**Hand-over note: plot seeder for trial stations**

I visited a group of plant breeders who sow thousands of small field plots each spring, each from its own packet. They now sow behind a tractor that is too long for their headlands. They want a self-propelled plot seeder with a driver and an operator aboard. We would build 25 a year.

What they need:
- Ten rows, 125 mm apart (fixed by their trial plans), sown 20 to 50 mm deep at 4 km/h.
- Each packet, up to 200 g, shared evenly among the rows and spread over exactly one plot. No seed may stay behind for the next.
- Granular fertiliser in a band midway between each pair of rows, as a weighed dose for each plot or steadily at up to 200 l/ha.
- Stony ground, with 150 mm clear under the raised tools.
- Wheel tracks from 1.5 to 2.2 m, to suit existing plots. At the narrowest it must turn within a 10 m circle.
- For their trailer and shed, at the narrowest track: at most 4.5 m long, 2.0 m wide, 3.0 m high and 2,000 kg empty.
- A driver of 100 kg, and an operator who weighs 130 kg with his seed. Either must be able to stop everything at once.
- Slopes to 20 %, 14 km/h between fields, and full load on a day of 35 °C.
- It steers itself along satellite lines on the plots.
- The seeding part comes off in the yard, so that the carrier can work other tools: rear take-off to ISO 500 type 1 at 540 rpm, half-inch couplers to ISO 7241-A, 12 V supply.

This is a premium machine. Clean plots matter more than price, but shop hours still count.

We are farm machinery builders who mostly cut and weld steel. At this number we cannot pay for casting patterns or injection moulds. Our tumbler takes pieces up to 300 mm; longer edges are dressed by hand.

**Design reasoning**

## What a day on the plots asks

1. **Loads.** The 2,000 kg limit plus 230 kg of people and seed gives 2,230 kg, or 21.9 kN. A 20 % slope on soil that takes another 15 % asks 21.9 x 0.35 = 7.7 kN at the tyres. With the seeding module raised and occupied, I allow 40 % of the weight on each rear wheel: 8.8 kN, doubled to 17.5 kN at a bump.

## Ten rows on a short carrier

2. **The module hangs behind the rear axle.** The ground tools are 1.16 m long. They would fill most of the 1.35 m between the front and rear tyres, and could not be left in the yard without lifting the carrier over them. Behind, a hitch frame drops into two hook plates. The driver sits in front, the engine stands behind him, and the operator rides above the rows. The price is a light front axle. With the module raised and occupied, rough masses and their distances from the rear axle give (1,210 x 1.05 + 100 x 1.44 - 520 x 0.44 - 130 x 1.06) / 2.11 = 497 kg in front, for carrier, driver, module and operator. With the centre of gravity 0.85 m up, a 20 % climb takes 1,960 x 0.2 x 0.85 / 2.11 = 158 kg of that. The 339 kg left are 17 %, and I want 20 % to steer by. So eight 20 mm steel plates are bolted to a base at the front of the deck. Their 162 kg bring the front axle to 509 of 2,122 kg, or 24 %. The model that follows still lacks three changes asked for here, which hold up its release: the rear arms' weld, the longer hoses at the front and the module's legs.

3. **No axle crosses at the rear.** With the module down, the fertiliser coulters' springs pass through the line between the rear wheel centres. A through axle with gears would block them and fix the track. So each rear wheel has a hydraulic motor on a 25 mm trailing arm, welded to a 100 x 100 x 8 slide in a cross tube. The front axle swings 10° each way. Bolted slides give six tracks, 140 mm apart. At the widest, a bump bends the rear slide to 17.5 kN x 570 mm / 64 cm³ = 156 MPa, and the arm's 470 mm twist it with about 60 MPa of shear. The arm's weld is worse, at an estimated 250 MPa. With 355 / 250 = 1.4 to yield, that is too little for a weld that takes every bump: the slide must pass through a larger arm end and be welded on both faces, sized by a fatigue sum, with a cap to carry the wheel guard's tube.

## Force at each axis

4. **Wheels.** Four motors of 1,100 N m give 4 x 1.1 / 0.38 = 11.6 kN against 7.7 kN. At 4 km/h that asks 8.6 kW, and the take-off asks 180 N m x 56.5 rad/s = 10.2 kW. A 36.4 kW diesel leaves room for losses.

5. **Steering.** Turning on the spot is hardest at the right lock, where the tie rod's levers make the right tyre count 1.7 times. Even with half the weight in front, that asks about 2.7 x 5.5 kN x 0.2 x 0.28 m = 0.83 kN m. The ram pulls 7.6 kN on 112 mm, or 0.85 kN m, and 9.5 kN at its peak, or 1.06 kN m. The 0.2 is the usual handbook value on dry concrete for tyres that can roll round their kingpins, as these do 260 mm out; a trial there must confirm it. If the far wheel jams at the left lock, the ram's push of 15.7 kN loads the tie rod with 15.7 x 107 / 87 = 19 kN; I take 20 kN. At the widest track its 30 mm bar buckles at 32 kN.

6. **Lift.** Four parallel links of 420 mm keep the operator upright through 300 mm. At the top, where it is worst, the module rises 2.09 mm for each millimetre of ram: with a budgeted 450 kg of module, 130 kg of operator and seed and a full hopper's 40 kg, that is 620 kg x 9.81 x 2.09 = 12.7 kN against 18 kN. If the module took all 180 kg by which the pieces may exceed the budget, it would be 16.4 kN. A valve on the ram holds the load if a hose bursts.

## One packet, one plot

7. **A cone spreads the packet.** A fluted feed under a hopper meters by volume and keeps seed in its flutes. Here a sleeve lifts, and the seed falls into the groove between a 195 mm cone and a belt. One turn carries it to the outlet. A ring 45 mm deep holds 709 mm² x 428 mm = 0.30 l, about 240 g of wheat. The solenoid lifts under 1.5 kg, or 15 N, with 40 N. The cone's motor gives 10 N m; the belt's drag is still to be measured.

8. **A spinner shares it among ten outlets.** Ten separate meters would be ten places to empty. The seed asks about 0.01 N m of the 0.1 N m motor. Steep funnels meet in ridges, so no ledge holds seed. A second cone and spinner share fertiliser doses among five outlets.

9. **Telescopic tubes follow the rows.** Each coulter moves through 164 mm, and a slack hose would sag and trap seed. Ball joints at both ends keep side load off the slide.

## Soil, stones and 125 mm of room

10. **Two ranks of rows, 120 mm apart.** In one rank, neighbouring disc hubs would leave 29 mm for clods. Each row has two 320 mm discs on parallel arms. A press wheel sets the depth. An eight-hole plate sets the spring, for an estimated 160 to 320 N.

11. **Five fertiliser coulters trail from sprung legs.** A stone lifts the disc against 520 N at first and 920 N at the stop. Five fluted rollers give the steady rate: 12.6 cm³ x 30 rpm over 16.7 m²/min = 227 l/ha. Their shaft asks an estimated 8 N m of its 10 N m motor.

## Heat under the bonnet

12. **One 450 mm suction fan and a closed cowl.** Blowing would bathe the battery and fuel tank in hot air. The doors have 0.27 m² of slots.

## Making 25 a year

13. **Each family suits the shop.**
- Frames are laser-cut S355 plate and sawn box tube, welded. Forks are drilled and reamed in line afterwards. Edges that hands meet are brushed where a piece is too long for the tumbler.
- Landing, step and hopper go in with 3 mm of play at each side, closed by 1 mm shims.
- Tanks and bonnet walls are laser-cut mild steel, folded where needed.
- Cones are turned aluminium. Highly loaded pins are turned from 42CrMo4 hexagon bar.
- Seed heads, rotors and granule meters are printed in nylon powder, because moulds for them would cost too much at this number.
- The bonnet lid is vacuum formed over one tool, with 8° of draft.

14. **Bought:** engine, pumps, motors, rams, valves, cooler, fan, wheels, discs, springs, seats, terminals and satellite receiver.

15. **Hoses and leads.** The main drive hoses bend at 200 mm radius to take the engine's shake. Rubber trims line the deck's openings for hoses. The operator's stop button has its own four-core lead and passes through no driver board.

**Assembly**
1. Weld, ream and coat the frames.
2. Fit the front axle, drive valve, tanks, engine and cooler.
3. Lower the bonnet; fit exhaust, battery, gauges and fan.
4. Slide in the rear arms, fit the wheels, then the driver's station and the front weights.
5. Hang the hitch and links.
6. Build the module aside: stairs, hopper, heads, coulters, rails. Then pin it on.
7. Lay hoses and leads, fill, bleed, and test both stop channels.

**Service**
- The doors come off by thumb screws for filters, belt, strainer and battery.
- The fan clears the hitch by 9 mm, so it comes off only with the hitch unhooked.

## Check against the brief

- Ten rows at 125 mm: met. Depth: met, 10 to 62 mm.
- 200 g packet: met for wheat, about 240 g; missed for seed under 200 g / 0.30 l = 0.67 kg/l. Oats, at about 0.5 kg/l, need 0.40 l: if the breeders sow such crops, which they must tell us, the ring must be deeper or the cone larger. Even sharing, plot length and clean emptying: to be tested.
- Fertiliser midway between pairs, dosed or steady: met, 227 l/ha with full flutes; for 200 they must fill to 88 %, which a calibration run has to show. A dose can be 0.30 l, or 15 m² at 200 l/ha; the plots' size is still to be asked.
- Clearance: met, 184 mm. Behaviour on stones: to be tested.
- Tracks 1.5 to 2.2 m: met by the slides and the rear hoses, missed by the front ones. For the widest, the hoses to the wheels and the steering ram, and the leads of the sensors there, must gain (2,200 - 1,500) / 2 = 350 mm. At the rear they lie in a flat bow under the deck, which gives out 2 x 200 mm, less 50 mm that its two extra bends cut off. Those to the front wheels and the steering ram are laid out for the narrowest; where their slack can be tied, clear of the tyres at full lock, has to be worked out.
- Turning circle: met, about 8.7 m to the right, where the ram ends sooner.
- Size: met, 3.97 x 1.77 x 2.70 m.
- Mass: 1,710 kg budgeted; the pieces may sum to about 1,890 kg. Both are under 2,000 kg, and both include the front weights. The heavier leaves 110 kg, but full tanks, which are not among the pieces, take about 67 kg of it (37 l of oil, 42 l of diesel). The longer hoses and the rear arms' new ends must fit in the rest; to be summed before release, then weighed.
- People: the lift is met; frame strength at a bump is to be worked out, from the seat post to the links, then tested.
- Stopping: two channels run through both buttons; to be tested on each machine. On a 20 % slope each of the two rear brakes must hold 21.9 x 0.2 x 0.38 / 2 = 0.83 kN m; the motors' maker has to state their torque.
- Slope: the motors' pull is enough, and the front axle keeps an estimated 24 % of the weight on the climb; grip and steadiness are to be tested.
- 14 km/h: met, 16 km/h at 112 rpm. At 14 km/h the four motors take 100 l/min, and the 45 cm³ pump gives 121 at 2,700 rpm.
- 35 °C: coolant estimated at 102 °C against 110 °C; a heat run must prove it.
- Satellite steering: fitted; accuracy to be tested.
- Couplers and 12 V: met, though the couplers get only the lift's 3.8 l/min, and about 3 while the take-off runs. Take-off: the shaft is right, and 540 rpm under load is met by the sum, to be measured. It needs 80 cm³ x 540 rpm = 43 l/min, or 48 if a tenth leaks through the motor. A 16 cm³ gear pump would give 43; the 20 cm³ one gives 54, or 51 after 5 % of leakage. The 3 l/min left move the steering from lock to lock in about 4 s; a quicker turn slows the shaft for a moment. A flow control holds the take-off to 48 l/min, so it can't pass 600 rpm at light load. Module removal: missed; the hitch unhooks, but stands to park the module on are still missing. It needs legs, pinned to its frame only in the yard, before and behind its centre of gravity; their length, and their places clear of the outer rows' press wheels, have to be worked out.
- 25 a year without casting patterns or injection moulds: met. Price and shop hours: not costed.

Open weak spots: the operator's seat has one height and the trays do not swivel; the breeders have yet to say whether that suits their operators. The ball cups' clips and some cable grips want a shake test.

design.py (build123d, millimetres) builds the pieces and their assembly, and ends with product, the parts list, where each made piece names the folder of its shop programs. Its other words: bodies: what moves as one, the first standing still; joins: how the copies of a body hold; joints: a tree, each at 0 in the pose drawn; stops: copies that meet at the end of a range; loops: pins that close a linkage; couples: gears, screws, belts and cables; rolls: how it runs on the floor; springs: their two ends; cables: drawn only; order: each copy with the way it comes from, and how far; show: about six seconds of the product at work; along: threaded on before the wire is fixed; digs: goes into the ground; carries: the load of its use; yearly: how many are made in a year; spec: the ratings, loads, sizes and flows of such a product; drives: what moves each axis; tools: tool points with their payload. Part 1 of 7:

FILE: design.py
"""Self-propelled plot seeder: a hydrostatic four-wheel carrier with a ten-row cone seeding module, raised for transport.

x points to the machine's right, y forward, z up; the origin lies on the ground under the rear axle.
"""
import math
from contextlib import contextmanager

from build123d import *


def polar(radius, degrees):
    return radius * math.cos(math.radians(degrees)), radius * math.sin(math.radians(degrees))


def tan(degrees):
    return math.tan(math.radians(degrees))


SIDES = (-1, 1)
UP, DOWN, LEFT, RIGHT, FRONT, REAR = (0, 0, 1), (0, 0, -1), (-1, 0, 0), (1, 0, 0), (0, 1, 0), (0, -1, 0)

# ISO metric fasteners, by thread
PITCH = {3: 0.5, 4: 0.7, 5: 0.8, 6: 1, 8: 1.25, 10: 1.5, 12: 1.75, 16: 2, 20: 2.5}
CLEAR = {3: 3.4, 4: 4.5, 5: 5.5, 6: 6.6, 8: 9, 10: 11, 12: 13.5, 16: 17.5, 20: 22}
HEXAGON = {6: (10, 4), 8: (13, 5.3), 10: (16, 6.4), 12: (18, 7.5), 16: (24, 10), 20: (30, 12.5)}  # across flats, head height
LOCK_NUT = {6: (5.2, 7), 8: (6.8, 9.2), 10: (8.4, 11.4), 12: (10.8, 14.4), 16: (14.8, 19.6), 20: (18, 24)}  # hexagon, whole height
CAP_HEAD = {3: 5.5, 4: 7, 5: 8.5, 6: 10, 8: 13, 12: 18}
TAPPING_PILOT, CLINCH_HOLE, RIVET_NUT_HOLE, RIVET_NUT_HEAD, GROMMET_HOLE = 3.8, 8.7, 7, 1, 25
EDGE_BREAK = 0.3  # brushed on the cut edges that hands meet, where the piece is too large for the tumbler
FOOT_THREAD = (10, 12)  # a blind M8 in 15 mm plate: how deep it is tapped and drilled
CIRCLIP, CIRCLIP_T, CIRCLIP_GROOVE = {20: (19, 2.6), 25: (23.9, 3)}, 1.2, 1.3  # DIN 471, by shaft: the groove's diameter and the ring's breadth

# Wheels
WHEELBASE, TRACK = 2110, 1500
TYRE_R, TYRE_W, TYRE_LUGS, LUG_H = 380, 265, 16, 24  # 10.0/75-15.3
BEAD_R, RIM_W = 194, 228  # rim 9.00 x 15.3
WHEEL_PCD, WHEEL_BOLTS, WHEEL_PILOT, RIM_T = 140, 5, 94, 6
MOTOR_X, MOTOR_L = 565, 192  # the wheel motor's back face, and from there to its hub face
MOTOR_BOLTS = [(y, z) for y in (-60, 60) for z in (-36, 36)]
MOTOR_SEAT_SCREWS = [(-72, 0), (72, 0)]  # they hold the plate down while its pilot is bored
MOTOR_PILOT, HOSE_HOLE, HOSE_HOLE_Z = 50, 80, 580

# Chassis; box tubes are (width, height, wall)
RAIL, RAIL_X, RAIL_Y = (60, 120, 4), 250, (410, 2330)
DECK_Z, DECK_T, DECK_W, FLOOR_W = 640, 4, 1180, 660
DECK_TOP = DECK_Z + DECK_T
OUTRIGGER, OUTRIGGER_L, OUTRIGGER_Y = (60, 40, 3), 300, (620, 1080)
REAR_TUBE, REAR_TUBE_L, REAR_TUBE_Y, REAR_TUBE_Z = (120, 120, 8), 1060, 470, 460
REAR_SLIDE, REAR_SLIDE_L, REAR_SLIDE_Z = (100, 100, 8), 530, 458
TRACK_STEP, TRACK_STEPS = 70, 5  # on each side: tracks from 1500 to 2200
REAR_PINS, NUT_BAR, REAR_PAD = (410, 480), (65, 20), (160, 100, 25)
ARM_T, REAR_ARM_T = 20, 25  # the plates that carry the front and the rear wheel motors
GUARD_TUBE, GUARD_X, GUARD_T = (60, 40, 3), 862, 4
HOOK_T, HOOK_Y, HOOK_Z, HOOK_LIFT = 15, (270, 410), (400, 1185), 38
HOOK_X, HOOK_TAIL = RAIL_X + (RAIL[0] + HOOK_T) / 2, (580, 630)  # the tail is welded all round to the rail's outer wall and the rear tube
PTO_Z, PTO_PLATE_T, PTO_BOLTS = 580, 8, [(-42, 0), (42, 0)]
WEIGHT, WEIGHTS, WEIGHT_Y, WEIGHT_BOLTS = (500, 230, 20), 8, 2365, [(-200, 0), (200, 0)]  # plates of 18 kg on a base of the same size, between the front tyres

# Front axle and steering
BEAM, BEAM_L, BEAM_PAD, FRONT_PINS = (120, 100, 8), 880, (190, 90, 10), (270, 410)
FRONT_SLIDE, FRONT_SLIDE_L, FRONT_SLIDE_Y, FRONT_SLIDE_Z, FRONT_SLIDE_THREAD = (40, 80), 600, 21, TYRE_R - 2, 25  # the two slides pass each other in the beam
BLOCK, BLOCK_BORE, KINGPIN_D = (70, 80, 140), 34, 30
KINGPIN_X, SWING_Z, SWING = 490, TYRE_R + BEAM[1] / 2 + BLOCK[0] / 2, 10
FORK_GAP, LUG_T, KINGPIN_SEAT = 145, 20, 20.2
KNUCKLE_X = MOTOR_X - ARM_T - KINGPIN_X  # from the kingpin to the knuckle plate
STEER_ARM, RAM_ARM, RAM_LUG_X, STEER_LOCK = 180, 140, -64, (-34, 45)
LUG_RAIL, LUG_FOOT_X, LUG_FOOT_T, LUG_BOLTS = (60, 20), (-26, 200), 12, (35, 175)  # the ram's lug moves along its rail with the left slide
STEER_IN = round(STEER_ARM * KINGPIN_X / WHEELBASE)  # Ackermann: the arms point at the middle of the rear axle
TIE_ROD_D, TIE_TUBE, TIE_ROD_THREAD, TIE_PLUG_L, TIE_BOLT_AT, TIE_BOLT_HOLE = 30, (38, 3.5), 28, 28, 56, 10.2
ROD_END_OUT, BALL_W, BALL_SPACER = 42, 21, 12
PIVOT_D, PIVOT_L, PIN_HOLE, BUSH_OD, RAM_PIN_D = 25, 28, 16.2, 28, 20
MUDGUARD_Z, MUDGUARD_W, MUDGUARD_T, MUDGUARD_BOLTS, STAY = 862, 240, 2, (190, 290), (50, 8)

# Bonnet and what it covers
BONNET_Y, BONNET_TOP, BONNET_T, BONNET_R, BONNET_LIP, BONNET_PANEL_W = (420, 1200), 1370, 2, 40, 32, 1020
BONNET_MID, BONNET_L, BONNET_H = sum(BONNET_Y) / 2, BONNET_Y[1] - BONNET_Y[0], BONNET_TOP - DECK_TOP
BONNET_SCREW_X, BONNET_SCREW_Y = 574, (-310, 0, 310)
DOOR, DOOR_LAP, DOOR_SCREWS = (680, 680), 30, [(x, z) for x in (-325, 325) for z in (-220, 220)]
VENT, VENT_GRID, VENT_FRONT_TOP = (160, 10), (3, 33, 190, 18), 45  # the doors' slots; the front column ends well below the exhaust
LID_H, LID_R, LID_ROOT, LID_T, LID_DRAFT = 70, 45, 8, 3.5, 8
COOLER_Y, COOLER_FACES, CORE, CORE_Z = 490, (-42, 40), 430, 385
COOLER_FRONT = COOLER_Y + COOLER_FACES[1]
COWL, COWL_T, COWL_BOSS, COWL_Y = (500, 474), 3, (20, 14), BONNET_Y[0] + BONNET_T - COOLER_Y  # it covers the whole core, and lies against the bonnet's rear
FAN_Z, FAN_D, FAN_PCD, FAN_T = DECK_TOP + CORE_Z, 450, 500, 4
FAN_RING, FAN_BOLTS = FAN_D + 2 * FAN_T, [polar(FAN_PCD / 2, 45 + 90 * k) for k in range(4)]
FAN_HUB, FAN_GUARD_H, FAN_H, FAN_SOCKET_R, FAN_SOCKET_TURN = 160, 54, 66, 110, 45  # the motor stays clear of the hitch's upper bar
FAN_LEADS = [(285 - 40 * k, 1320) for k in range(3)]  # speed signal, plus and minus
PANEL, PANEL_X, PANEL_Z, PANEL_SCREWS = (190, 330, 2), 400, 860, [(x, z) for x in (-80, 80) for z in (-150, 150)]
PANEL_PLUG_Z, PANEL_SOCKET_Z, PANEL_COUPLER_Z, PANEL_PITCH = 100, -10, -105, 84
SOCKET_SCREWS, PLUG_SCREWS = [(0, -28), (0, 28)], [(-52, 0), (52, 0)]
PARKING_AT = (PANEL_X + 30, 1090)  # where the bridging plug waits while a module is plugged in
ENGINE_Y, CRANK_Z, MOUNT_H = 860, 850, 50
ENGINE_FEET, PUMP_BOLTS = [(x, y) for x in (-175, 175) for y in (-190, 190)], [(-73, 0), (73, 0)]  # SAE B flange
FLYWHEEL_Y = 290
EXHAUST, EXHAUST_L, EXHAUST_SLANT, EXHAUST_AT, EXHAUST_HOLE = (48, 2), 380, 30, (250, 195, 330), 100  # about the crankshaft
EXHAUST_FLANGE, EXHAUST_BOLTS, LAGGING = (70, 112, 8), [(0, -42), (0, 42)], (68, 290)
TANK, TANK_T, TANK_X, TANK_Y, TANK_FEET, TANK_FOOT = (230, 520, 370), 2, 425, 740, (-170, 170), (160, 40, 15)  # 42 l
TANK_BOLTS, FILLER_Y, FILLER_NECK, TANK_PORT_Y = (-55, 55), 170, (60, 3, 40), -190
OIL_TANK_L = 450  # 37 l; the battery stands in front of it, in the door's opening
TANK_MIDDLES = {-1: (-TANK_X, TANK_Y), 1: (TANK_X, TANK_Y - (TANK[1] - OIL_TANK_L) / 2)}  # diesel on the left, oil on the right
TANK_PORTS, FUEL_NECK_L, STANDPIPE = [(x, TANK_PORT_Y) for x in (-40, 40)], 440, (26, 362)  # fuel and its return; a standpipe's head and reach
TANK_BOSS, BOSS_THREAD, GAUGE, GAUGE_PITCH, GAUGE_Z = (32, 12), 12, (40, 290, 22), 254, 205  # each level gauge is screwed to two welded bosses
GAUGE_PORTS = [(0, GAUGE_Z + s * GAUGE_PITCH / 2) for s in SIDES]
TANK_RING, TANK_RING_PCD, SUCTION_AT, FILTER_Y, FILTER_PORT = (96, 66, 15), 96, (145, 93), -65, (0, -62, 70)  # the oil tank's strainer and filter
DRAIN_BOSS, DRAIN_THREAD, DRAIN_HOLE, SUMP_HOLE = 40, (16, 1.5), 50, 150
DRIVE_VALVE, DRIVE_VALVE_PAD, DRIVE_VALVE_BOLTS = (280, 100, 100), 80, [(x, y) for x in (-60, 60) for y in (-30, 30)]  # it hangs under the deck
DRIVE_VALVE_Y, LOOP_HOSE_D, LOOP_BEND = 1740, 32, 200  # the loop's hoses sweep forward to it, and flex as the engine shakes
PUMP_PORT_Z, SUCTION_Y, SUCTION_Z = 790, 1174, DECK_TOP + TANK_FOOT[2] + SUCTION_AT[1]
DECK_UNITS = {  # middle on the deck, and the bolts about it
    "Cooler": ((0, COOLER_Y), [(-150, 85), (150, 85)]),
    "Battery": ((420, 1025), [(-100, -45), (100, -45)]),
    "Valve block": ((-420, 1100), [(-70, 45), (70, 45)]),
    "Fuse box": ((0, 1580), [(-60, 0), (60, 0)]),
}
DRIVE_HOSE_X, DRIVE_HOSE_Y, SERVICE_HOLE, POST_HOSE_Y = 120, 1250, (-170, 1135), 2164  # ways through the deck
DECK_SLOTS = {  # length and width, and the middles with their turns
    "Long edge trim": ((174, 48), [(s * DRIVE_HOSE_X, DRIVE_HOSE_Y + 45, 90) for s in SIDES]),
    "Short edge trim": ((70, 30), [(0, POST_HOSE_Y, 0)]),
    "Round edge trim": ((HOSE_HOLE, HOSE_HOLE), [(*SERVICE_HOLE, 0)]),
}

# Driver's station
SEAT_BOX_W, SEAT_BOX_Y, SEAT_BOX_H, SEAT_BOX_T, SEAT_BOX_BOLT_X = 340, (1205, 1650), 396, 3, 194
SEAT_BOX_MID, SEAT_BOX_BOLT_Y = sum(SEAT_BOX_Y) / 2, (-170, 170)
DRIVER_BOLTS = [(x, y) for x in (-110, 110) for y in (-130, 130)]
ARMREST_FRONT, ARMREST_SCREWS, SEAT_LEAD_Y = (270, 300, 325), [(-18, 0), (18, 0)], 1500
COLUMN, COLUMN_Y, COLUMN_TOP, COLUMN_TILT, COLUMN_L = (80, 60, 3), 2170, 1270, 35, 280
POST_FOOT, FUSE_WINDOW = (500, 140, 8), (220, 170)
COLUMN_Z = DECK_TOP + POST_FOOT[2]
COLUMN_BOLTS, STOP_SCREWS, DRIVER_STOP_Z = [(-58, 0), (58, 0)], [(0, -42), (0, 42)], 400
MIRROR_X, MIRROR_Z, MIRROR_BAR_D, MIRROR_BAR_WALL, MIRROR_BAR_R = 390, 1750, 16, 2, 40
MIRROR_BAR = [(s * x, 0, z) for s in SIDES for x, z in [(MIRROR_X, MIRROR_Z), (MIRROR_X, 1440), (190, 1440), (110, 1180)][::-s]]

# Hitch and lift
BAR_D, BAR_Y, BAR_Z, LOCK_Z = 30, 330, (450, 1100), 660
CHEEK_T = 15
CHEEK_X = HOOK_X - (HOOK_T + CHEEK_T) / 2 - 1  # the hitch hangs between the hook plates
BAR_L = 2 * HOOK_X + HOOK_T + 20
LINK_L, LINK_RISE, LINK_Y, LINK_Z, LINK_W, LINK_T = 420, 23, 220, (790, 1090), 60, 25
LINK_BUSH, LINK_PIN_L = (35, 39, 26, 47), 28.5  # bore, outside, length and flange; these pivots also hold the module sideways
LINK_DY, LINK_DZ = polar(LINK_L, LINK_RISE)
UPRIGHT_TOP, LINK_SWING = LINK_Z[1] + LINK_DZ + 47, 42
LIFT_BEAM, RAM_BEAM_AT, LIFT_BEAM_AT, RAM_LUG_L, RAM_LUG_T, RAM_FORK = (60, 60, 5), (235, 736), (-205, 1095), 35, 10, 46

# Module frame
SIDE_X, SIDE_T, TOP_Z = 503, 8, 1700
SHIM_T, SHIMS, SHIM_W = 1, 3, 28  # hopper, landing and step go in with play, and as many shims as the welded frame asks for close it
FIT_GAP = SHIMS * SHIM_T
FIT_X = SIDE_X - FIT_GAP
TOOLBAR, TOOLBAR_L, TOOLBAR_Y, TOOLBAR_Z, TOOLBAR_END = (100, 100, 5), 1192, -200, 740, (130, 8)
TOP_BEAM, TOP_BEAM_Y = (50, 50, 3), (-30, -440)
CRUSH_SLEEVE, POST_SCREWS = (14, 2.5), (-10, 10)
LANDING_Z, LANDING_Y, TREAD_T, TREAD_SLOT = 850, (-935, -1165), 3, (36, 14)
CROSS_BEAM, POST_Y, FOOTREST_BEAM_Y = (60, 30, 3), -965, -865
SEAT_BEAM, POST_TIE = (60, 40, 4), (40, 40, 3)  # under the seat post, and from the post to the footrest's beam
STEP_Z, STEP_Y, STEP_X, STEP_CHEEK_T, STEP_DROP = 580, (-1230, -1455), -150, 4, 19
LANDING_BOLTS, STEP_BOLTS = [(-1035, 828), (-1125, 828)], (-75, 75)
POST, POST_TOP, POST_LEAN, SEAT_Z, SEAT_PLATE_T = (50, 50, 4), 1335, 43, 1608, 8
POST_HOLE, POST_HOLES_Z, POST_SLOT, POST_SLOT_Z = 10, [1020, *range(1140, 1300, 30)], (150, 12), 945  # in the seat post's sides, and in its back; the post is one tube, and the seat has one height
SEAT_ARM_L = (SEAT_Z - SEAT_PLATE_T - POST_TOP) / math.cos(math.radians(POST_LEAN))
SEAT_Y, SEAT_BOLTS = -1220, [(x, y) for x in (-55, 55) for y in (-70, 70)]
FOOTREST, FOOTREST_Z, FOOTREST_DROP, FOOT_BAR, FOOT_BAR_L, FOOT_BAR_Z = (660, 160), 1150, 20, (30, 30, 3), 360, 1250
FOOT_BAR_PLATE, FOOT_BAR_SCREWS = (50, 140, 8), (-55, 55)
MAST, MAST_TOP, ANTENNA_OUT, CAMERA_Z, CAMERA_SCREWS = (40, 40, 3), 2635, 45, 2565, (-42, 42)
SHIELD_X, SHIELD_SCREWS, SPARE_BOLTS = -160, (-105, -20), [(-175, 1345), (-80, 1070), (-10, 890)]
BOX, BOX_AT, BOX_SCREWS, BOX_LID_H = (190, 120, 75), [(-260, 1618), (-436, 1487)], [(-76, 25), (76, 25)], 15
BOX_CORNERS, GLAND_X, GLAND_Z, BUTTON_Y = [(x, y) for x in (-86, 86) for y in (-51, 51)], [23 * k for k in range(-3, 4)], 44, (-32, -4)
BOARD, BOARD_HOLES, BOARD_Z, TERMINAL_Y = (156, 90, 1.6), [(x, y) for x in (-72, 72) for y in (-40, 40)], 10, -19
PLUG_PEGS, BUTTON_PLUGS = (-3.2, 13.7), [(73.5, 31), (73.5, 23)]  # Mega-Fit headers, and the push buttons' plugs
PLUG_PITCH, PORT_ROWS, INLET_ROWS = 5.7, 4, 5  # the supply's plug is a row longer than the ports', and goes into none of them
LAMP_Y, LAMP_W, LAMP_T, LAMP_TOP, LAMP_BOLTS, LAMP_SOCKET_Z = -88, 144, 3, 1865, [(-80, 1675), (-135, 1675)], 1805

# Handrails and packet trays
HANDRAIL_D, HANDRAIL_WALL, HANDRAIL_R, HANDRAIL_X = 28, 2, 60, 540
HANDRAIL_Y, HANDRAIL_Z, HANDRAIL_KNEE, HANDRAIL_SLOPE, MID_RAIL_Z = -1030, 1915, -625, 28, 1660
HANDRAIL = [(0, HANDRAIL_Y, 860), (0, HANDRAIL_Y, HANDRAIL_Z), (0, HANDRAIL_KNEE, HANDRAIL_Z), (0, HANDRAIL_KNEE + 335 * tan(HANDRAIL_SLOPE), HANDRAIL_Z - 335)]
CROSS_RAIL_Y, STANCHION_Y, STANCHION_Z = -670, -410, (1590, 1900)
FOOT, FOOT_PITCH, FOOT_AT = (100, 40, 15), 64, [((HANDRAIL_Y, 910), UP), ((-440, 1612), FRONT)]
TRAY, TRAY_T, TRAY_AT, TRAY_TILT = (565, 250, 60), 2, (500, -835, 2020), 6  # it slopes inward and forward
TRAY_SCREWS, TRAY_CARRIER = [(x, y) for x in (-170, 170) for y in (-90, 90)], (420, 240, 6)
TRAY_FOOT, TRAY_FEET = (30, 10), [(x, y) for x in (-250, 250) for y in (-95, 95)]
TRAY_TUBE, TRAY_POST_Y, TRAY_POST_Z, TRAY_STUB_Y, TRAY_ARM_Z = (40, 40, 2), -925, 1620, -740, 1790
TRAY_POST_X = HANDRAIL_X + HANDRAIL_D / 2 + TRAY_TUBE[0] / 2
TRAY_STUB_Z, TRAY_STUB_SCREWS, POST_LUG = TRAY_ARM_Z - 25, (25, 85), (45, 56, 4)
SACK_HOOK, SACK_HOOK_Z = (10, 100), 1715
SACK = [(0, 280, -1080, 140, 55), (40, 275, -1090, 200, 90), (120, 275, -1095, 210, 100), (300, 285, -1100, 200, 110), (540, 320, -1115, 185, 110), (730, 410, -1120, 150, 72), (820, 490, -1095, 90, 45), (900, 530, -1080, 45, 25)]  # height, middle, half sizes

# Metering heads, about the cone's axis and the top of the head deck
HEAD_DECK, HEAD_DECK_Y, HEAD_Y, HEAD_DECK_BOLT_X = (380, 10), (-8, -760), (-190, -545), 165
HEAD_Z = TOP_Z + HEAD_DECK[1]
CONE_D, CONE_ANGLE, CONE_FOOT, CONE_GAP, CONE_SEAT, CONE_THREAD = 195, 35, 10, 2, 70, 16
SET_SCREW_L, SET_SCREW_DROP, DIMPLE = 10, 8, (6.6, 1.5)  # in a gear motor's hollow shaft
SHAFT_D, HOUSING_H, HOUSING_FOOT, GEARBOX_H, GEARBOX_BOLTS = 20, 60, 10, 56, [(x, y) for x in (-30, 30) for y in (-30, 30)]
GEARBOX_COVER_SCREWS = [(x, y) for x in (-31, 31) for y in (-31, 43)]
PILOT_BORE = 25  # H7, for a gear motor's pilot
BELT_T, BELT_W, ROLLER_D, AXLE_D, AXLE_WALL, AXLE_L, GUARD_SHEET = 1.5, 90, 30, 12, 1.5, 162, 2
GATE = (27, -111)  # the belt leaves the cone between the two gate rollers
ROLLERS = [(GATE[0], GATE[1]), (105, GATE[1]), (105, 95), (-105, 95), (-105, GATE[1]), (-GATE[0], GATE[1])]
BRIDGE_T, SLEEVE_D, SLEEVE_WALL, SLEEVE_LIFT, SOLENOID_X, SOLENOID_H = 6, 50, 3, 20, -72, 78
BRIDGE_TOP = AXLE_L + BRIDGE_T
SLEEVE_Z = CONE_GAP + CONE_FOOT + (CONE_D - SLEEVE_D + 2 * SLEEVE_WALL) / 2 / tan(CONE_ANGLE)  # where it sits on the cone
GUIDE_SCREWS, SOLENOID_SCREWS = [(0, -39), (0, 39)], [(0, -12), (0, 12)]
DEFLECTOR_R, DEFLECTOR_WALL, DEFLECTOR_ROOF, DEFLECTOR_SCREWS = (SLEEVE_D / 2 + 0.6, CONE_D / 2 - 0.7), 3, 15, [(-34, -60), (8, -66)]  # over the gate
DEFLECTOR_LAND = 1.5  # so far the nose's wall follows the cone, and its underside is level from there
DEFLECTOR_LEAD, DEFLECTOR_TRAIL, RING_DEPTH = 58, 20, 45
FUNNEL_D, FUNNEL_H, FUNNEL_NECK, FUNNEL_TOP = 210, 165, 30, (675, 440)
SPINNER_Y, INLET_SCREWS, SPINNER_SCREWS = -105, [(-38, -33), (38, -33)], [(-14, 0), (14, 0)]
DROP_HOLE = [(24, -84, 4), (24, -99, 4), (16, -104, 4), (16, -126, 8)]  # under the whole gap between belt and cone
CUP_D, CUP_TOP, CUP_FLOOR, CUP_WALL, CUP_SCREW_Z, SPINNER_FACE = 120, -25, -115, 5, -33, -105  # below the deck
ROTOR_R, ROTOR_Z, ROTOR_HUB, ROTOR_SKIRT, ROTOR_GAP = 36, SPINNER_FACE + 7, 14, (2, 4), 0.8  # the rotor's skirt overhangs a boss in the head's middle
SPOUT_R, SPOUT_END, SPOUT_BORE, STUB_L, MOUTH_SLOPE = 44, (130, -212), 19, 44, 50
HOSE_D, TAIL_D, TAIL_WALL, TAIL_L, TAIL_BORE = 22, 18, 1, 30, 15  # a fertiliser hose is clipped on a tail at each end; the printed ones have the smaller bore
TUBE_D, TUBE_WALL, TUBE_L, COUPLER, CLIP_W = 34, 1.5, (295, 390), (38, 24), 9  # a coupler's sleeve: outside, and how deep the tube sits
PEG_HOLE, PEG_AT = 6, COUPLER[1] / 2
UPPER_TUBE, TUBE_SWING = (30, 2, 320), 10  # the lower tubes slide on these, as the coulters rise
BALL_D, BALL_NECK, BALL_BORE, BALL_NOSE, BALL_PLAY, BALL_LIP, COUPLER_SEAT = 40, 28, 24, 14, 0.3, 8, 28  # a ball joint at each end keeps side loads off the slide

# Granule hopper
HOPPER_Y, HOPPER_W, HOPPER_TOP, HOPPER_SHAFT_Z, HOPPER_T, HOPPER_END_T = 140, 240, 1880, 1640, 2, 6
HOPPER_L, HOPPER_BOLTS = 2 * (FIT_X - HOPPER_END_T), [(-50, 1540), (-50, 1600)]
LID_SCREW_Z = 37.5  # above the hopper's rim: two thumb screws reach over the lid
HOPPER_OUTLETS, HOPPER_FLOOR, HOPPER_SLOPE, METER_SCREWS, METER_SPOUT, METER_INLET = (-400, -200, 0, 200, 400), (80, 40), 50, [(0, -30), (0, 30)], 80, (30, 28)
METER_D, METER_L, FLUTES, FLUTE_D, FLUTE_L, DRIVE_PIN, DRIVE_PIN_AT = 50, 42, 12, 10, 14, (4, 30), 29  # 12.6 cm3 a turn: up to 230 l/ha at 4 km/h
BRUSH, BRUSH_Y, METER_RELIEF, ROLLER_PHASE = (36, 5, 5), -17, 7, -33  # the brush's back, the room behind it, and each roller's turn against its neighbour

# Row units, about the middle of the row
ROWS, ROW_PITCH, STAGGER = 10, 125, 120
ROW_X = [(k - (ROWS - 1) / 2) * ROW_PITCH for k in range(ROWS)]
BLADE_X, BLADE_T, CLAMP_X, CLAMP_T, U_BOLT_SPAN = 17.5, 10, -15, 12, 111
ROW_PIVOT_Y, ROW_PIVOT_Z, ROW_LINK_L, ROW_DROOP, ROW_SWING = -350, (670, 835), 240, 23, 40
ROW_DY, ROW_DZ = polar(ROW_LINK_L, ROW_DROOP)
ROW_ARM, ARM_BUSH, TOP_LINK, TOP_BUSH = (23, 35), (20, 23, 11.5, 30), (22, 8), (10, 12, 9, 18)  # bushes: bore, outside, length, flange
ARM_TAIL, ARM_COLLAR, STOP_WASHER = 50, (36, 6), (13, 30, 6)  # a collar: across its flats, and thick
BUSH_WALL, THRUST_T, END_FLOAT, PIN_PLAY, PIN_END = 1.5, 2, 0.4, 0.04, 3  # on a collared pin, between machined faces
SPRING_X, SPRING_D, SPRING_WIRE, SPRING_RISE = 30.7, 22, 3.5, 30
SETTING_T, SETTING_BOLTS = 6, [(0, 62), (0, 122)]  # about the lower arm's rear pin
SETTING_HOLES = [(-35 - 22 * column, 152 - 22 * k - 11 * column) for column in range(2) for k in range(4)]  # for 160 to 320 N on the coulter
DISC_D, DISC_T, DISC_Y, DISC_Z, DISC_TOE, DISC_CAMBER = 320, 3, -485, 344, 3.5, 5
AXLE_BLOCK, DISC_THREAD, BOOT, BOOT_Z = (32, 40), 15, (25, 25, 2), (295, 522)
DISC_SHIM = 1  # under each spindle; it is chosen in steps of 0.1 so that the rims just touch, and thinner as they wear
SOCKET_D, SOCKET_H, SOCKET_SEAT, SOCKET_SCREW_Z = 42, 50, 16, 35
PRESS_D, PRESS_W, PRESS_ARM_AT, PRESS_ARM_L, PRESS_ARM_SLOPE, PRESS_ARM, PRESS_BOLTS = 300, 42, (-595, 530), 328, 27, (32, 8), (0, 60)
DEPTH_SWING = (-7.5, 3)  # the press arm turns in its slot, for any sowing depth from 10 to 62
DROP_PIPE, DROP_PIPE_RISE, DROP_PIPE_END, DROP_PIPE_R = (UPPER_TUBE[0], 1.5), 260, 75, 120  # it stands on the boot, and carries the lower ball joint above the links, at one height in all rows
OUTER_ROWS, DROP_PIPE_BENDS = (0, 1, 8, 9), (10, 30)  # the inner and the outer rows' pipes lean so far toward the head
SEED_HEAD = Vector(0, HEAD_Y[1] + SPINNER_Y, TOP_Z)
SPOUT_ROWS = (5, 3, 7, 1, 9, 0, 8, 2, 6, 4)  # the rows that the outlets feed, in pairs from the rear

# Fertiliser coulters, midway between pairs of rows: a left-hand one about its furrow, with (y, z) from its pivot
LEG_X = [2 * ROW_PITCH * k for k in range(-2, 3)]
LEG_PIVOT, LEG_L, LEG_DROOP, LEG_SWING = (95, 515), 300, 32, 28
LEG_HUB, LEG_HEEL = polar(LEG_L, 180 + LEG_DROOP), polar(110, 66)
LEG_SLEEVE, LEG_SLEEVE_OUT, LEG_COLLAR, NIPPLE_AT = (45, 70), 6, (46, 8), 42  # the pivot's long hub, and how far it stands out of the leg toward the collar
LEG_CLAMP_X, LEG_CLAMP_W, LEG_BLOCK, LEG_STOP, DEPTH_SCREW_L = 20, 36, 25, (-20, 60), 60  # the depth screw bears on the heel at LEG_STOP
LEG_CHEEK_X = LEG_CLAMP_X + CHEEK_T / 2
LEG_FACE_X = LEG_CHEEK_X + LEG_COLLAR[1] + END_FLOAT / 2 + BUSH_WALL + LEG_SLEEVE_OUT
LEG_TOE, LEG_DISC_X, LEG_BOSS_D = 10, -3.5, 32
LEG_BOOT, LEG_BOOT_L, LEG_BOOT_AT, LEG_BOOT_LEAN, LEG_BOOT_MITRE = (25, 50, 1.5), 145, (-75, -108), 10, 30  # its mouth, from the disc's hub
BOOT_TAILS, BOOT_CAP_SLOPE, PACKER_AT = [(0, -13), (0, 13)], 20, 112  # the tails lean rearward, so that their hoses pass behind the toolbar as the leg rises
LEG_REST, LEG_REST_AT = (30, 20), 78  # the stop that ends the swing before the spring is overdrawn, and its place along the leg's back
LEG_SPRING_D, LEG_SPRING_WIRE, LEG_SPRING_L, LEG_SPRING_SLOPE, LEG_SPRING_X = 50, 8, 254, 151, LEG_FACE_X + LINK_T + 5  # as fitted, from its eye to its plug's face
SPRING_PLUG_L, TENSION_GAP, TENSION_BOLT_L = 20, 10, 90  # the bolt takes the slack spring by its plug, and draws it out by 29
LEG_ANCHOR = tuple(heel + run for heel, run in zip(LEG_HEEL, polar(LEG_SPRING_L + TENSION_GAP + LEG_BLOCK / 2, LEG_SPRING_SLOPE)))


# ---------------------------------------------------------------- features that many pieces share


def at(origin, z=UP, x=None):
    """A place: its origin, and where its z and x axes point."""
    z = Vector(z).normalized()
    x = Vector(x or (FRONT if abs(z.X) > 0.9 else RIGHT))
    return Plane(Vector(origin), x_dir=x - z * x.dot(z), z_dir=z).location


def circle_of(diameter, count, start=0):
    return [polar(diameter / 2, start + 360 * k / count) for k in range(count)]


def grid(columns, rows, pitch_u, pitch_v, middle=(0, 0)):
    return [(middle[0] + (i - (columns - 1) / 2) * pitch_u, middle[1] + (j - (rows - 1) / 2) * pitch_v) for i in range(columns) for j in range(rows)]


def flipped(spots):
    return [(u, -v) for u, v in spots]


def profile(points, plane=Plane.XY):
    """A sketch of a closed outline; a third number rounds that corner."""
    corners = []
    for before, here, after in zip(points[-1:] + points[:-1], points, points[1:] + points[:1]):
        corner, radius = Vector(*here[:2]), here[2] if len(here) > 2 else 0
        if radius:
            a, b = ((Vector(*other[:2]) - corner).normalized() for other in (before, after))
            half = math.radians(a.get_angle(b)) / 2
            back, crown = radius / math.tan(half), radius / math.sin(half) - radius
            corners.append((corner + a * back, corner + (a + b).normalized() * crown, corner + b * back))
        else:
            corners.append((corner,))
    with BuildSketch(plane) as sketch:
        with BuildLine():
            for this, following in zip(corners, corners[1:] + corners[:1]):
                if len(this) == 3:
                    ThreePointArc(*this)
                if (this[-1] - following[0]).length > 1e-6:
                    Line(this[-1], following[0])
        make_face()
    return sketch.sketch


def rectangle(u0, u1, v0, v1, radius=0, plane=Plane.XY):
    return profile([(u0, v0, radius), (u1, v0, radius), (u1, v1, radius), (u0, v1, radius)], plane)


def centred(width, height, radius=0, plane=Plane.XY):
    return rectangle(-width / 2, width / 2, -height / 2, height / 2, radius, plane)


def mirrored(points):
    """A symmetric outline from its right half."""
    return points + [(-p[0], *p[1:]) for p in points[::-1] if p[0]]


def folded(points, thickness, radius, plane):
    """The section of a bent sheet. One face follows the points and the metal lies to their left; a third number is that bend's own inside radius."""
    spots = [Vector(*p[:2]) for p in points]
    ways = [(b - a).normalized() for a, b in zip(spots, spots[1:])]
    near, far = [], []
    for k, spot in enumerate(spots):
        before, after = ways[max(k - 1, 0)], ways[min(k, len(ways) - 1)]
        other = spot + Vector(0, 0, 1).cross(before + after) * (thickness / (1 + before.dot(after)))
        inside, turn = points[k][2] if len(points[k]) > 2 else radius, before.cross(after).Z
        radii = (0, 0) if abs(turn) < 1e-9 else (inside + thickness, inside) if turn > 0 else (inside, inside + thickness)
        near.append((spot.X, spot.Y, radii[0]))
        far.append((other.X, other.Y, radii[1]))
    return profile(near + far[::-1], plane)


def channel(width, leg, thickness, radius, plane):
    """The section of a U that opens upward, by its outside sizes."""
    return folded([(-width / 2, leg), (-width / 2, 0), (width / 2, 0), (width / 2, leg)], thickness, radius, plane)


def slab(sketch, thickness, mode=Mode.ADD):
    """Extrudes a sketch equally to both sides."""
    extrude(sketch, thickness / 2, both=True, mode=mode)


def turned(points, mode=Mode.ADD):
    """Revolves (radius, z) points about z."""
    revolve(profile(points, Plane.XZ), Axis.Z, mode=mode)


def block(x, y, z, radius=0, mode=Mode.ADD):
    """A box between pairs of x, y and z, with all its edges rounded."""
    with BuildPart() as box:
        with Locations((sum(x) / 2, sum(y) / 2, sum(z) / 2)):
            Box(abs(x[1] - x[0]), abs(y[1] - y[0]), abs(z[1] - z[0]))
        if radius:
            fillet(box.edges(), radius)
    add(box.part, mode=mode)


def rod(start, end, diameter, mode=Mode.ADD):
    way = Vector(end) - Vector(start)
    with Locations(at(Vector(start) + way / 2, way)):
        Cylinder(diameter / 2, way.length, mode=mode)


def hexagon(across, z0, z1):
    extrude(profile(circle_of(across / math.cos(math.pi / 6), 6), Plane.XY.offset(z0)), z1 - z0)


def holes(spots, diameter, plane=Plane.XY, depth=None):
    """Holes at spots of a plane: right through, or to a depth below it."""
    with Locations(plane), Locations(*[(*spot, -depth / 2 if depth else 0) for spot in spots]):
        Cylinder(diameter / 2, depth or 6000, mode=Mode.SUBTRACT)


def drilled(spots, diameter, plane, depth):
    """Blind holes that end in the drill's point."""
    with Locations(plane), Locations(*spots):
        add(revolve_alone([(0, 1), (diameter / 2, 1), (diameter / 2, -depth), (0, -depth - diameter / 2 / tan(59))]), mode=Mode.SUBTRACT)


def revolve_alone(points):
    with BuildPart() as tool:
        turned(points)
    return tool.part


def tapped(spots, size, plane, depth):
    """Blind threads, drilled three pitches deeper."""
    drilled(spots, round(size - PITCH[size] + 0.01, 1), plane, depth + 3 * PITCH[size])
    holes(spots, size, plane, depth)


def foot_threads(spots):
    """Blind M8 threads from the face on z = 0; they end inside the plate, short of what is welded to its back."""
    face = Plane(at((0, 0, 0), DOWN))
    drilled(flipped(spots), round(8 - PITCH[8] + 0.01, 1), face, FOOT_THREAD[1])
    holes(flipped(spots), 8, face, FOOT_THREAD[0])


def slots(spots, size, plane=Plane.XY, depth=10):
    with BuildSketch(plane) as sketch:
        with Locations(*spots):
            SlotOverall(*size)
    slab(sketch.sketch, 2 * depth, Mode.SUBTRACT)


def stadium(length, width, z=0):
    return centred(length, width, width / 2, Plane.XY.offset(z))


def box_tube(section, length, start=0, end=0):
    """A box tube along z from 0; start and end are the mitres, which rise toward +y."""
    width, height, wall = section
    low, high = (tan(mitre) * height for mitre in (start, end))
    over = 2 * height * bool(start or end)
    extrude(centred(width, height, 2 * wall, Plane.XY.offset(-over)), length + 2 * over)
    extrude(centred(width - 2 * wall, height - 2 * wall, wall, Plane.XY.offset(-over)), length + 2 * over, mode=Mode.SUBTRACT)
    if over:
        slab(profile([(-height, -low), (height, low), (height, length + high), (-height, length - high)], Plane.YZ), 2 * width, Mode.INTERSECT)


def lead_in(z, radius, size=0.5):
    """Chamfers the mouth of a bore on z."""
    turned([(0, z - size), (radius, z - size), (radius + size, z), (radius, z + size), (0, z + size)], Mode.SUBTRACT)


def round_tube(diameter, wall, length):
    turned([(diameter / 2 - wall, 0), (diameter / 2, 0), (diameter / 2, length), (diameter / 2 - wall, length)])


def bent_tube(points, radius, diameter, wall=0):
    with BuildLine() as path:
        FilletPolyline(*points, radius=radius)
    with BuildSketch(Plane(points[0], z_dir=Vector(points[1]) - Vector(points[0]))) as section:
        Circle(diameter / 2)
        if wall:
            Circle(diameter / 2 - wall, mode=Mode.SUBTRACT)
    sweep(section.sketch, path.wire())


def link_outline(length, width, plane=Plane.XY):
    return rectangle(-width / 2, length + width / 2, -width / 2, width / 2, width / 2, plane)


def pan(length, width, depth, thickness):
    """A sheet with four flanges folded up; the corners stay open."""
    relief = 3 * thickness
    slab(channel(length, depth, thickness, thickness, Plane.XZ), width - 2 * relief)
    slab(channel(width, depth, thickness, thickness, Plane.YZ), length - 2 * relief)


def break_edges(sheet, thickness, size):
    """Chamfers a sheet's outline and cut-outs on both faces; the holes for screws and pilots stay square. Size 0 leaves the piece as the laser cuts it."""
    if size:
        normals = {}
        for face in sheet.faces():
            for edge in face.edges():
                normals.setdefault(edge, []).append(face.normal_at(edge @ 0.5))
        square = [edge for edge, pair in normals.items() if abs(pair[0].dot(pair[-1])) < 0.1 and abs(edge.length - thickness) > 0.001]
        chamfer([edge for edge in square if not edge.is_closed or 2 * edge.radius > DRAIN_HOLE - 1], size)


# ---------------------------------------------------------------- chassis


def make_rail():
    with BuildPart() as rail:
        box_tube(RAIL, RAIL_Y[1] - RAIL_Y[0])
        chamfer(rail.edges().group_by(Axis.Z)[-1], EDGE_BREAK)  # the open front end
    return rail.part


def make_outrigger():
    with BuildPart() as tube:
        box_tube(OUTRIGGER, OUTRIGGER_L)
    return tube.part


def make_rear_tube():
    with BuildPart() as tube:
        box_tube(REAR_TUBE, REAR_TUBE_L)
        holes([(0, REAR_TUBE_L / 2 + s * x) for s in SIDES for x in REAR_PINS], CLEAR[16], Plane.XZ.offset(REAR_TUBE[1] / 2), REAR_TUBE[2])
    return tube.part


def tank_bolts(side):
    x, y = TANK_MIDDLES[side]
    return [(x + u, y + v) for u in TANK_BOLTS for v in TANK_FEET]


def make_deck(edge=EDGE_BREAK):
    with BuildPart() as deck:
        step = BONNET_Y[1] + 5
        extrude(profile(mirrored([(DECK_W / 2, BONNET_Y[0] - 2, BONNET_R), (DECK_W / 2, step, BONNET_R), (FLOOR_W / 2, step, 30), (FLOOR_W / 2, RAIL_Y[1], 40)])), DECK_T)
        holes([(x, ENGINE_Y + y) for x, y in ENGINE_FEET], CLEAR[12])
        bolts = [spot for s in SIDES for spot in tank_bolts(s)]
        holes([(s * BONNET_SCREW_X, BONNET_MID + y) for s in SIDES for y in BONNET_SCREW_Y[::2]], CLEAR[6])
        bolts += [(s * SEAT_BOX_BOLT_X, SEAT_BOX_MID + y) for s in SIDES for y in SEAT_BOX_BOLT_Y]
        bolts += [(middle[0] + x, middle[1] + y) for middle, spots in DECK_UNITS.values() for x, y in spots]
        holes(bolts + [(x, DRIVE_VALVE_Y + y) for x, y in DRIVE_VALVE_BOLTS], CLEAR[8])
        holes([SERVICE_HOLE], HOSE_HOLE)
        holes([(0, ENGINE_Y)], SUMP_HOLE)
        holes(TANK_MIDDLES.values(), DRAIN_HOLE)
        for (length, width), spots in DECK_SLOTS.values():
            if length > width:
                slots([spot[:2] for spot in spots], (length, width, spots[0][2]))
        break_edges(deck, DECK_T, edge)
    return deck.part


def make_post_foot(edge=EDGE_BREAK):
    with BuildPart() as foot:  # it spans the rails
        extrude(centred(*POST_FOOT[:2], 15), POST_FOOT[2])
        slots([(0, POST_HOSE_Y - COLUMN_Y)], (77, 38))
        break_edges(foot, POST_FOOT[2], edge)
    return foot.part


def weight_plate(bore, edge):
    with BuildPart() as plate:
        extrude(centred(*WEIGHT[:2], 15), WEIGHT[2])
        holes(WEIGHT_BOLTS, bore)
        break_edges(plate, WEIGHT[2], edge)
    return plate.part


def make_weight_base(edge=EDGE_BREAK):
    return weight_plate(16, edge)  # tapped, in front of the deck's edge


def make_front_weight(edge=EDGE_BREAK):
    return weight_plate(CLEAR[16], edge)


def make_hook_plate(edge=EDGE_BREAK):
    with BuildPart() as plate:
        (rear, front), (bottom, head), (tip, crest), seat = HOOK_Y, HOOK_Z, HOOK_TAIL, REAR_TUBE_Z + REAR_TUBE[1] / 2
        tail = [(front, seat, 8), (tip, seat, 20), (tip, crest, 20), (front, crest, 8)]
        slab(profile([(rear, bottom, 4), (front, bottom, 4), *tail, (front, head, 4), (rear, head, 4)], Plane.YZ), HOOK_T)
        half = BAR_D / 2 + 0.25
        for z in BAR_Z:  # the hitch's bars go in from behind and drop
            top, lip = z + HOOK_LIFT + half + 2, z + HOOK_LIFT - half - 2
            slot = [(BAR_Y - half, lip), (BAR_Y - half, z - BAR_D / 2, half), (BAR_Y + half, z - BAR_D / 2, half), (BAR_Y + half, top, 8), (HOOK_Y[0] - 1, top), (HOOK_Y[0] - 1, lip)]
            slab(profile(slot, Plane.YZ), HOOK_T, Mode.SUBTRACT)
        holes([(BAR_Y, LOCK_Z), (BAR_Y, 880)], CLEAR[16], Plane.YZ)
        break_edges(plate, HOOK_T, edge)
    return plate.part


def make_take_off_plate():
    with BuildPart() as plate:
        extrude(centred(2 * RAIL_X - RAIL[0], RAIL[1]), PTO_PLATE_T)
        holes([(0, 0)], 44)
        holes(PTO_BOLTS, CLEAR[10])
    return plate.part


def swing_plate(bore, edge):
    with BuildPart() as plate:
        half, top = RAIL_X - RAIL[0] / 2, DECK_Z - SWING_Z
        slab(profile(mirrored([(35, -38, 30), (half, top - RAIL[1]), (half, top)]), Plane.XZ), LUG_T)
        holes([(0, 0)], bore, Plane.XZ)
        holes([(0, HOSE_HOLE_Z - SWING_Z)], HOSE_HOLE, Plane.XZ)
        break_edges(plate, LUG_T, edge)
    return plate.part


def make_front_swing_plate(edge=EDGE_BREAK):
    return swing_plate(KINGPIN_D, edge)  # H7, reamed in line with the rear plate after welding


def make_rear_swing_plate(edge=EDGE_BREAK):
    return swing_plate(KINGPIN_SEAT, edge)


def make_axle_stop():
    with BuildPart() as stop:
        beam = SWING_Z - BLOCK[0] / 2 / math.cos(math.radians(SWING)) - (DECK_Z - RAIL[1])  # the beam's top at full swing
        slab(profile([(-22, 0), (22, 0), *[(x, beam + (RAIL_X + x) * tan(SWING)) for x in (22, -22)]], Plane.XZ), LUG_T)
    return stop.part


def track_holes(root, pins):
    """The holes of a slide, from its outer end, for all six tracks."""
    return sorted({round(root - x + k * TRACK_STEP) for x in pins for k in range(TRACK_STEPS + 1)})

REAR_TRACK_HOLES, FRONT_TRACK_HOLES = track_holes(MOTOR_X - REAR_ARM_T, REAR_PINS), track_holes(KINGPIN_X - BLOCK[0] / 2, FRONT_PINS)


def make_nut_bar():
    with BuildPart() as bar:  # it lies in a rear slide, and two bolts draw it down on to the floor of the outer tube
        extrude(rectangle(REAR_TRACK_HOLES[0] - 30, REAR_SLIDE_L - 10, -NUT_BAR[0] / 2, NUT_BAR[0] / 2, 4), NUT_BAR[1])
        holes([(x, 0) for x in REAR_TRACK_HOLES], 16)
    return bar.part


def bolt_pad(size, end, spots):
    """It spreads the pull of the track bolts over a tube's floor."""
    with BuildPart() as pad:
        extrude(rectangle(end - size[0], end, -size[1] / 2, size[1] / 2, 8), -size[2])
        holes(spots, CLEAR[16])
    return pad.part


def make_rear_pad():
    return bolt_pad(REAR_PAD, REAR_TUBE_L / 2, [(x, 0) for x in REAR_PINS])


def make_beam_pad():
    return bolt_pad(BEAM_PAD, BEAM_L / 2, [(x, FRONT_SLIDE_Y) for x in FRONT_PINS])


def make_rear_slide():
    with BuildPart() as tube:
        box_tube(REAR_SLIDE, REAR_SLIDE_L)
        holes([(0, z) for z in REAR_TRACK_HOLES], CLEAR[16], Plane.XZ)
    return tube.part


def make_rear_arm(edge=EDGE_BREAK):
    with BuildPart() as arm:
        y, z = REAR_TUBE_Y, REAR_SLIDE_Z - TYRE_R
        slab(profile([(-100, -100, 80), (90, -100, 80), (y + 70, z - 70, 20), (y + 70, z + 70, 20), (y - 70, z + 70, 60), (-100, 95, 80)], Plane.YZ), REAR_ARM_T)
        break_edges(arm, REAR_ARM_T, edge)
        holes(MOTOR_BOLTS, CLEAR[16], Plane.YZ)
        holes(MOTOR_SEAT_SCREWS, CLEAR[6], Plane.YZ)
        holes([(0, 0)], MOTOR_PILOT, Plane.YZ)  # H7; it carries the wheel's load, and the faces round it stay bare
    return arm.part


def make_guard_tube():
    with BuildPart() as tube:
        box_tube(GUARD_TUBE, GUARD_X - MOTOR_X)
    return tube.part


def make_wheel_guard(edge=EDGE_BREAK):
    with BuildPart() as guard:
        slab(profile([(340, 270, 10), (680, 410, 10), (680, 560, 20), (380, 560, 20)], Plane.YZ), GUARD_T)
        break_edges(guard, GUARD_T, edge)
    return guard.part


# ---------------------------------------------------------------- front axle


def make_axle_beam():
    with BuildPart() as beam:
        box_tube(BEAM, BEAM_L)
        holes([(s * FRONT_SLIDE_Y, BEAM_L / 2 + s * x) for s in SIDES for x in FRONT_PINS], CLEAR[16], Plane.XZ.offset(BEAM[1] / 2), BEAM[2])
    return beam.part


def make_front_slide():
    with BuildPart() as bar:
        extrude(centred(*FRONT_SLIDE), FRONT_SLIDE_L)
        tapped([(0, z) for z in FRONT_TRACK_HOLES], 16, Plane.XZ.offset(FRONT_SLIDE[1] / 2), FRONT_SLIDE_THREAD)
    return bar.part


def make_pivot_block():
    with BuildPart() as boss:
        Box(*BLOCK)
        holes([(0, 0)], BLOCK_BORE)  # H7, for two flanged bushes
        for s in SIDES:
            lead_in(s * BLOCK[2] / 2, BLOCK_BORE / 2, 1)
    return boss.part


def headed_pin(across, head, diameter, length, thread, seat, tail):
    """A pin from hexagon bar; its nut draws the shoulder against the far lug, in which a plain seat carries the load."""
    with BuildPart() as pin:
        r, m, neck, tip = diameter / 2, thread / 2, -length - seat, -length - tail
        root, relief = m - 0.75 * PITCH[thread], neck - 2 * PITCH[thread]
        plain = [(m, -length), (m, neck)] if seat else []
        hexagon(across, 0, head)
        turned([(0, 0), (r, 0), (r, 0.5 - length), (r - 0.5, -length), *plain, (root, neck), (root, relief), (m, relief), (m, tip + m - root), (root, tip), (0, tip)])
    return pin.part


KINGPIN = (41, 14, KINGPIN_D - 0.05, LUG_T + FORK_GAP, 20, 14, 48)
PIVOT_PIN = (36, 10, PIVOT_D - 0.05, PIVOT_L, 16, 10, 43)
LINK_PIN = (46, 10, LINK_BUSH[0] - 0.05, LINK_PIN_L, 20, 9, 45)
RAM_PIN = (30, 10, RAM_PIN_D - 0.05, RAM_FORK - 0.2, 16, 0, 28)


def make_kingpin():
    return headed_pin(*KINGPIN)


def make_pivot_pin():
    return headed_pin(*PIVOT_PIN)


def make_link_pin():
    return headed_pin(*LINK_PIN)


def make_ram_pin():
    return headed_pin(*RAM_PIN)


def make_knuckle_plate():
    with BuildPart() as plate:
        slab(centred(190, FORK_GAP + 2 * LUG_T + 30, 35, Plane.YZ), ARM_T)
        holes(MOTOR_BOLTS, CLEAR[16], Plane.YZ)
        holes(MOTOR_SEAT_SCREWS, CLEAR[6], Plane.YZ)
        holes([(0, 0)], MOTOR_PILOT, Plane.YZ)  # H7; it carries the wheel's load, and the faces round it stay bare
    return plate.part


def make_knuckle_lug():
    with BuildPart() as lug:
        slab(profile([(KNUCKLE_X, -50), (KNUCKLE_X, 50), (-38, 36, 30), (-38, -36, 30)]), LUG_T)
        holes([(0, 0)], KINGPIN_D)  # H7, reamed in line with the steering arm after welding
    return lug.part


def make_steering_arm(edge=EDGE_BREAK):
    with BuildPart() as arm:
        front, rear = RAM_ARM + 24, -STEER_ARM - 24
        slab(profile([(KNUCKLE_X, -50), (KNUCKLE_X, 50), (21, front, 20), (-23, front, 20), (-38, 0, 60), (-STEER_IN - 24, rear, 18), (-STEER_IN + 16, rear, 18)]), LUG_T)
        holes([(0, 0)], KINGPIN_SEAT)
        holes([(0, RAM_ARM), (-STEER_IN, -STEER_ARM)], PIN_HOLE)
        break_edges(arm, LUG_T, edge)
    return arm.part


LUG_FOOT_Y, LUG_Z = BEAM[0] / 2 + LUG_RAIL[1], PIVOT_L - FORK_GAP / 2  # from the beam's middle


def make_lug_rail(edge=EDGE_BREAK):
    with BuildPart() as rail:
        spots = sorted({RAM_LUG_X + x - k * TRACK_STEP for x in LUG_BOLTS for k in range(TRACK_STEPS + 1)})
        slab(rectangle(spots[0] - 25, spots[-1] + 25, -LUG_RAIL[0] / 2, LUG_RAIL[0] / 2, 5, Plane.XZ), LUG_RAIL[1])
        holes([(x, 0) for x in spots], 16, Plane.XZ)
        break_edges(rail, LUG_RAIL[1], edge)
    return rail.part


def make_lug_foot():
    with BuildPart() as foot:
        slab(rectangle(*LUG_FOOT_X, LUG_Z - 8, LUG_RAIL[0] / 2, 5, Plane.XZ), LUG_FOOT_T)
        holes([(x, 0) for x in LUG_BOLTS], CLEAR[16], Plane.XZ)
    return foot.part


def make_steering_lug():
    with BuildPart() as lug:
        reach, (left, right) = LUG_FOOT_Y + LUG_FOOT_T - RAM_ARM, LUG_FOOT_X
        slab(profile([(left + 6, reach), (right - 6, reach), (right - 6, reach + 15, 5), (15, 24, 30), (left + 6, 24, 18)]), LUG_T)
        holes([(0, 0)], PIN_HOLE)
    return lug.part


TIE_PLUG_D = TIE_TUBE[0] - 2 * TIE_TUBE[1]
TIE_ROD_L = 2 * (KINGPIN_X - STEER_IN - ROD_END_OUT)  # between the jam nuts, at the narrowest track


def make_tie_rod():
    with BuildPart() as bar:  # it slides in the tie tube, and has a hole for each track
        rod((0, 0, 0), (0, 0, TIE_ROD_L - TIE_PLUG_L - 2), TIE_ROD_D)
        tapped([(0, 0)], 16, Plane(at((0, 0, 0), DOWN)), TIE_ROD_THREAD)
        holes([(0, TIE_BOLT_AT + 2 * TRACK_STEP * k) for k in range(TRACK_STEPS + 1)], TIE_BOLT_HOLE, Plane.YZ)
    return bar.part


def make_tie_tube():
    with BuildPart() as tube:
        round_tube(*TIE_TUBE, TIE_ROD_L - 4)
        holes([(0, TIE_ROD_L - TIE_BOLT_AT)], TIE_BOLT_HOLE, Plane.YZ)
    return tube.part


def make_tie_plug():
    with BuildPart() as plug:
        rod((0, 0, 0), (0, 0, TIE_PLUG_L), TIE_PLUG_D)
        holes([(0, 0)], 16)
    return plug.part


STAY_H = MUDGUARD_Z - (TYRE_R + FORK_GAP / 2 + LUG_T)


def make_mudguard_stay(edge=EDGE_BREAK):
    with BuildPart() as stay:
        x = KNUCKLE_X - STAY[1]
        slab(folded([(MUDGUARD_BOLTS[1] + 25, STAY_H), (x, STAY_H), (x, 0)], STAY[1], 16, Plane.XZ), STAY[0])
        holes([(x, 0) for x in MUDGUARD_BOLTS], CLEAR[8])
        break_edges(stay, STAY[1], edge)
    return stay.part


def make_mudguard(edge=EDGE_BREAK):
    with BuildPart() as guard:
        slab(folded([(-290, -88), (-135, 0), (135, 0), (290, -88)], MUDGUARD_T, 60, Plane.YZ), MUDGUARD_W)
        holes([(x - sum(MUDGUARD_BOLTS) / 2, 0) for x in MUDGUARD_BOLTS], CLEAR[8])
        break_edges(guard, MUDGUARD_T, edge)
    return guard.part


# ---------------------------------------------------------------- bonnet, tanks, driver's station


def make_bonnet_side(edge=EDGE_BREAK):
    """Its outer face lies on z = 0, x runs along the machine and y up."""
    with BuildPart() as side:
        slab(channel(BONNET_L, (DECK_W - BONNET_PANEL_W) / 2, BONNET_T, BONNET_R, Plane.XZ), BONNET_H - 6 * BONNET_T)
        slab(channel(BONNET_H, BONNET_LIP, BONNET_T, BONNET_T, Plane.YZ), BONNET_L - 2 * (BONNET_R + 3 * BONNET_T))
        extrude(centred(*(size - 2 * DOOR_LAP for size in DOOR), 30), BONNET_T, mode=Mode.SUBTRACT)
        holes(DOOR_SCREWS, CLINCH_HOLE)
        inset = DECK_W / 2 - BONNET_SCREW_X
        holes([(x, inset) for x in BONNET_SCREW_Y[::2]], CLINCH_HOLE, Plane.XZ.offset(BONNET_H / 2), BONNET_T)
        holes([(x, inset) for x in BONNET_SCREW_Y], CLINCH_HOLE, Plane.XZ.offset(BONNET_T - BONNET_H / 2), BONNET_T)
        break_edges(side, BONNET_T, edge)
    return side.part


def bonnet_door(side):
    """It lies on the outside of a bonnet side, and lets the cooling air in."""
    extrude(centred(*DOOR, 20), -BONNET_T)
    slots([(x, y) for x, y in grid(*VENT_GRID) if side * x >= 0 or y <= VENT_FRONT_TOP], VENT)
    holes(DOOR_SCREWS, CLEAR[6])


def make_left_door(edge=EDGE_BREAK):
    with BuildPart() as door:
        bonnet_door(-1)
        break_edges(door, BONNET_T, edge)
    return door.part


def make_right_door(edge=EDGE_BREAK):
    with BuildPart() as door:
        bonnet_door(1)
        holes([(BONNET_MID - ENGINE_Y - EXHAUST_AT[1], CRANK_Z + EXHAUST_AT[2] - DECK_TOP - BONNET_H / 2)], EXHAUST_HOLE)  # with room for the engine to shake
        break_edges(door, BONNET_T, edge)
    return door.part


def make_exhaust_flange():
    with BuildPart() as flange:
        extrude(centred(*EXHAUST_FLANGE[:2], 20), EXHAUST_FLANGE[2])
        holes([(0, 0)], EXHAUST[0] - 2 * EXHAUST[1])
        holes(EXHAUST_BOLTS, CLEAR[8])
    return flange.part


def make_exhaust_pipe():
    with BuildPart() as pipe:  # the slanted end keeps the rain out
        round_tube(*EXHAUST, EXHAUST_L + EXHAUST[0])
        split(bisect_by=Plane((0, 0, EXHAUST_L), z_dir=(0, -tan(EXHAUST_SLANT), 1)), keep=Keep.BOTTOM)
        chamfer(pipe.faces().sort_by(Axis.Z)[-1].edges(), EDGE_BREAK)
    return pipe.part


def bonnet_panel():
    slab(rectangle(-BONNET_PANEL_W / 2, BONNET_PANEL_W / 2, DECK_TOP, BONNET_TOP, 0, Plane.XZ), BONNET_T)


def make_bonnet_rear():
    with BuildPart() as panel:
        bonnet_panel()
        holes([(0, FAN_Z)], FAN_RING + 6, Plane.XZ)  # the cooler's cowl locates the fan; its ring and bolts pass here with play
        holes([(x, FAN_Z + z) for x, z in FAN_BOLTS], CLEAR[10], Plane.XZ)
        holes(FAN_LEADS, GROMMET_HOLE, Plane.XZ)
        slab(rectangle(PANEL_X - 70, PANEL_X + 70, PANEL_Z - 135, PANEL_Z + 135, 10, Plane.XZ), BONNET_T, Mode.SUBTRACT)
        holes([(PANEL_X + x, PANEL_Z + z) for x, z in PANEL_SCREWS], TAPPING_PILOT, Plane.XZ)
        holes([(PARKING_AT[0] + x, PARKING_AT[1]) for x, _ in PLUG_SCREWS], TAPPING_PILOT, Plane.XZ)
    return panel.part


def make_bonnet_front():
    with BuildPart() as panel:
        bonnet_panel()
        half, top = SEAT_BOX_W / 2 - SEAT_BOX_T, DECK_TOP + SEAT_BOX_H - SEAT_BOX_T
        slab(rectangle(-half, half, DECK_TOP - 20, top, 10, Plane.XZ), BONNET_T, Mode.SUBTRACT)  # the pumps pass into the seat box
    return panel.part
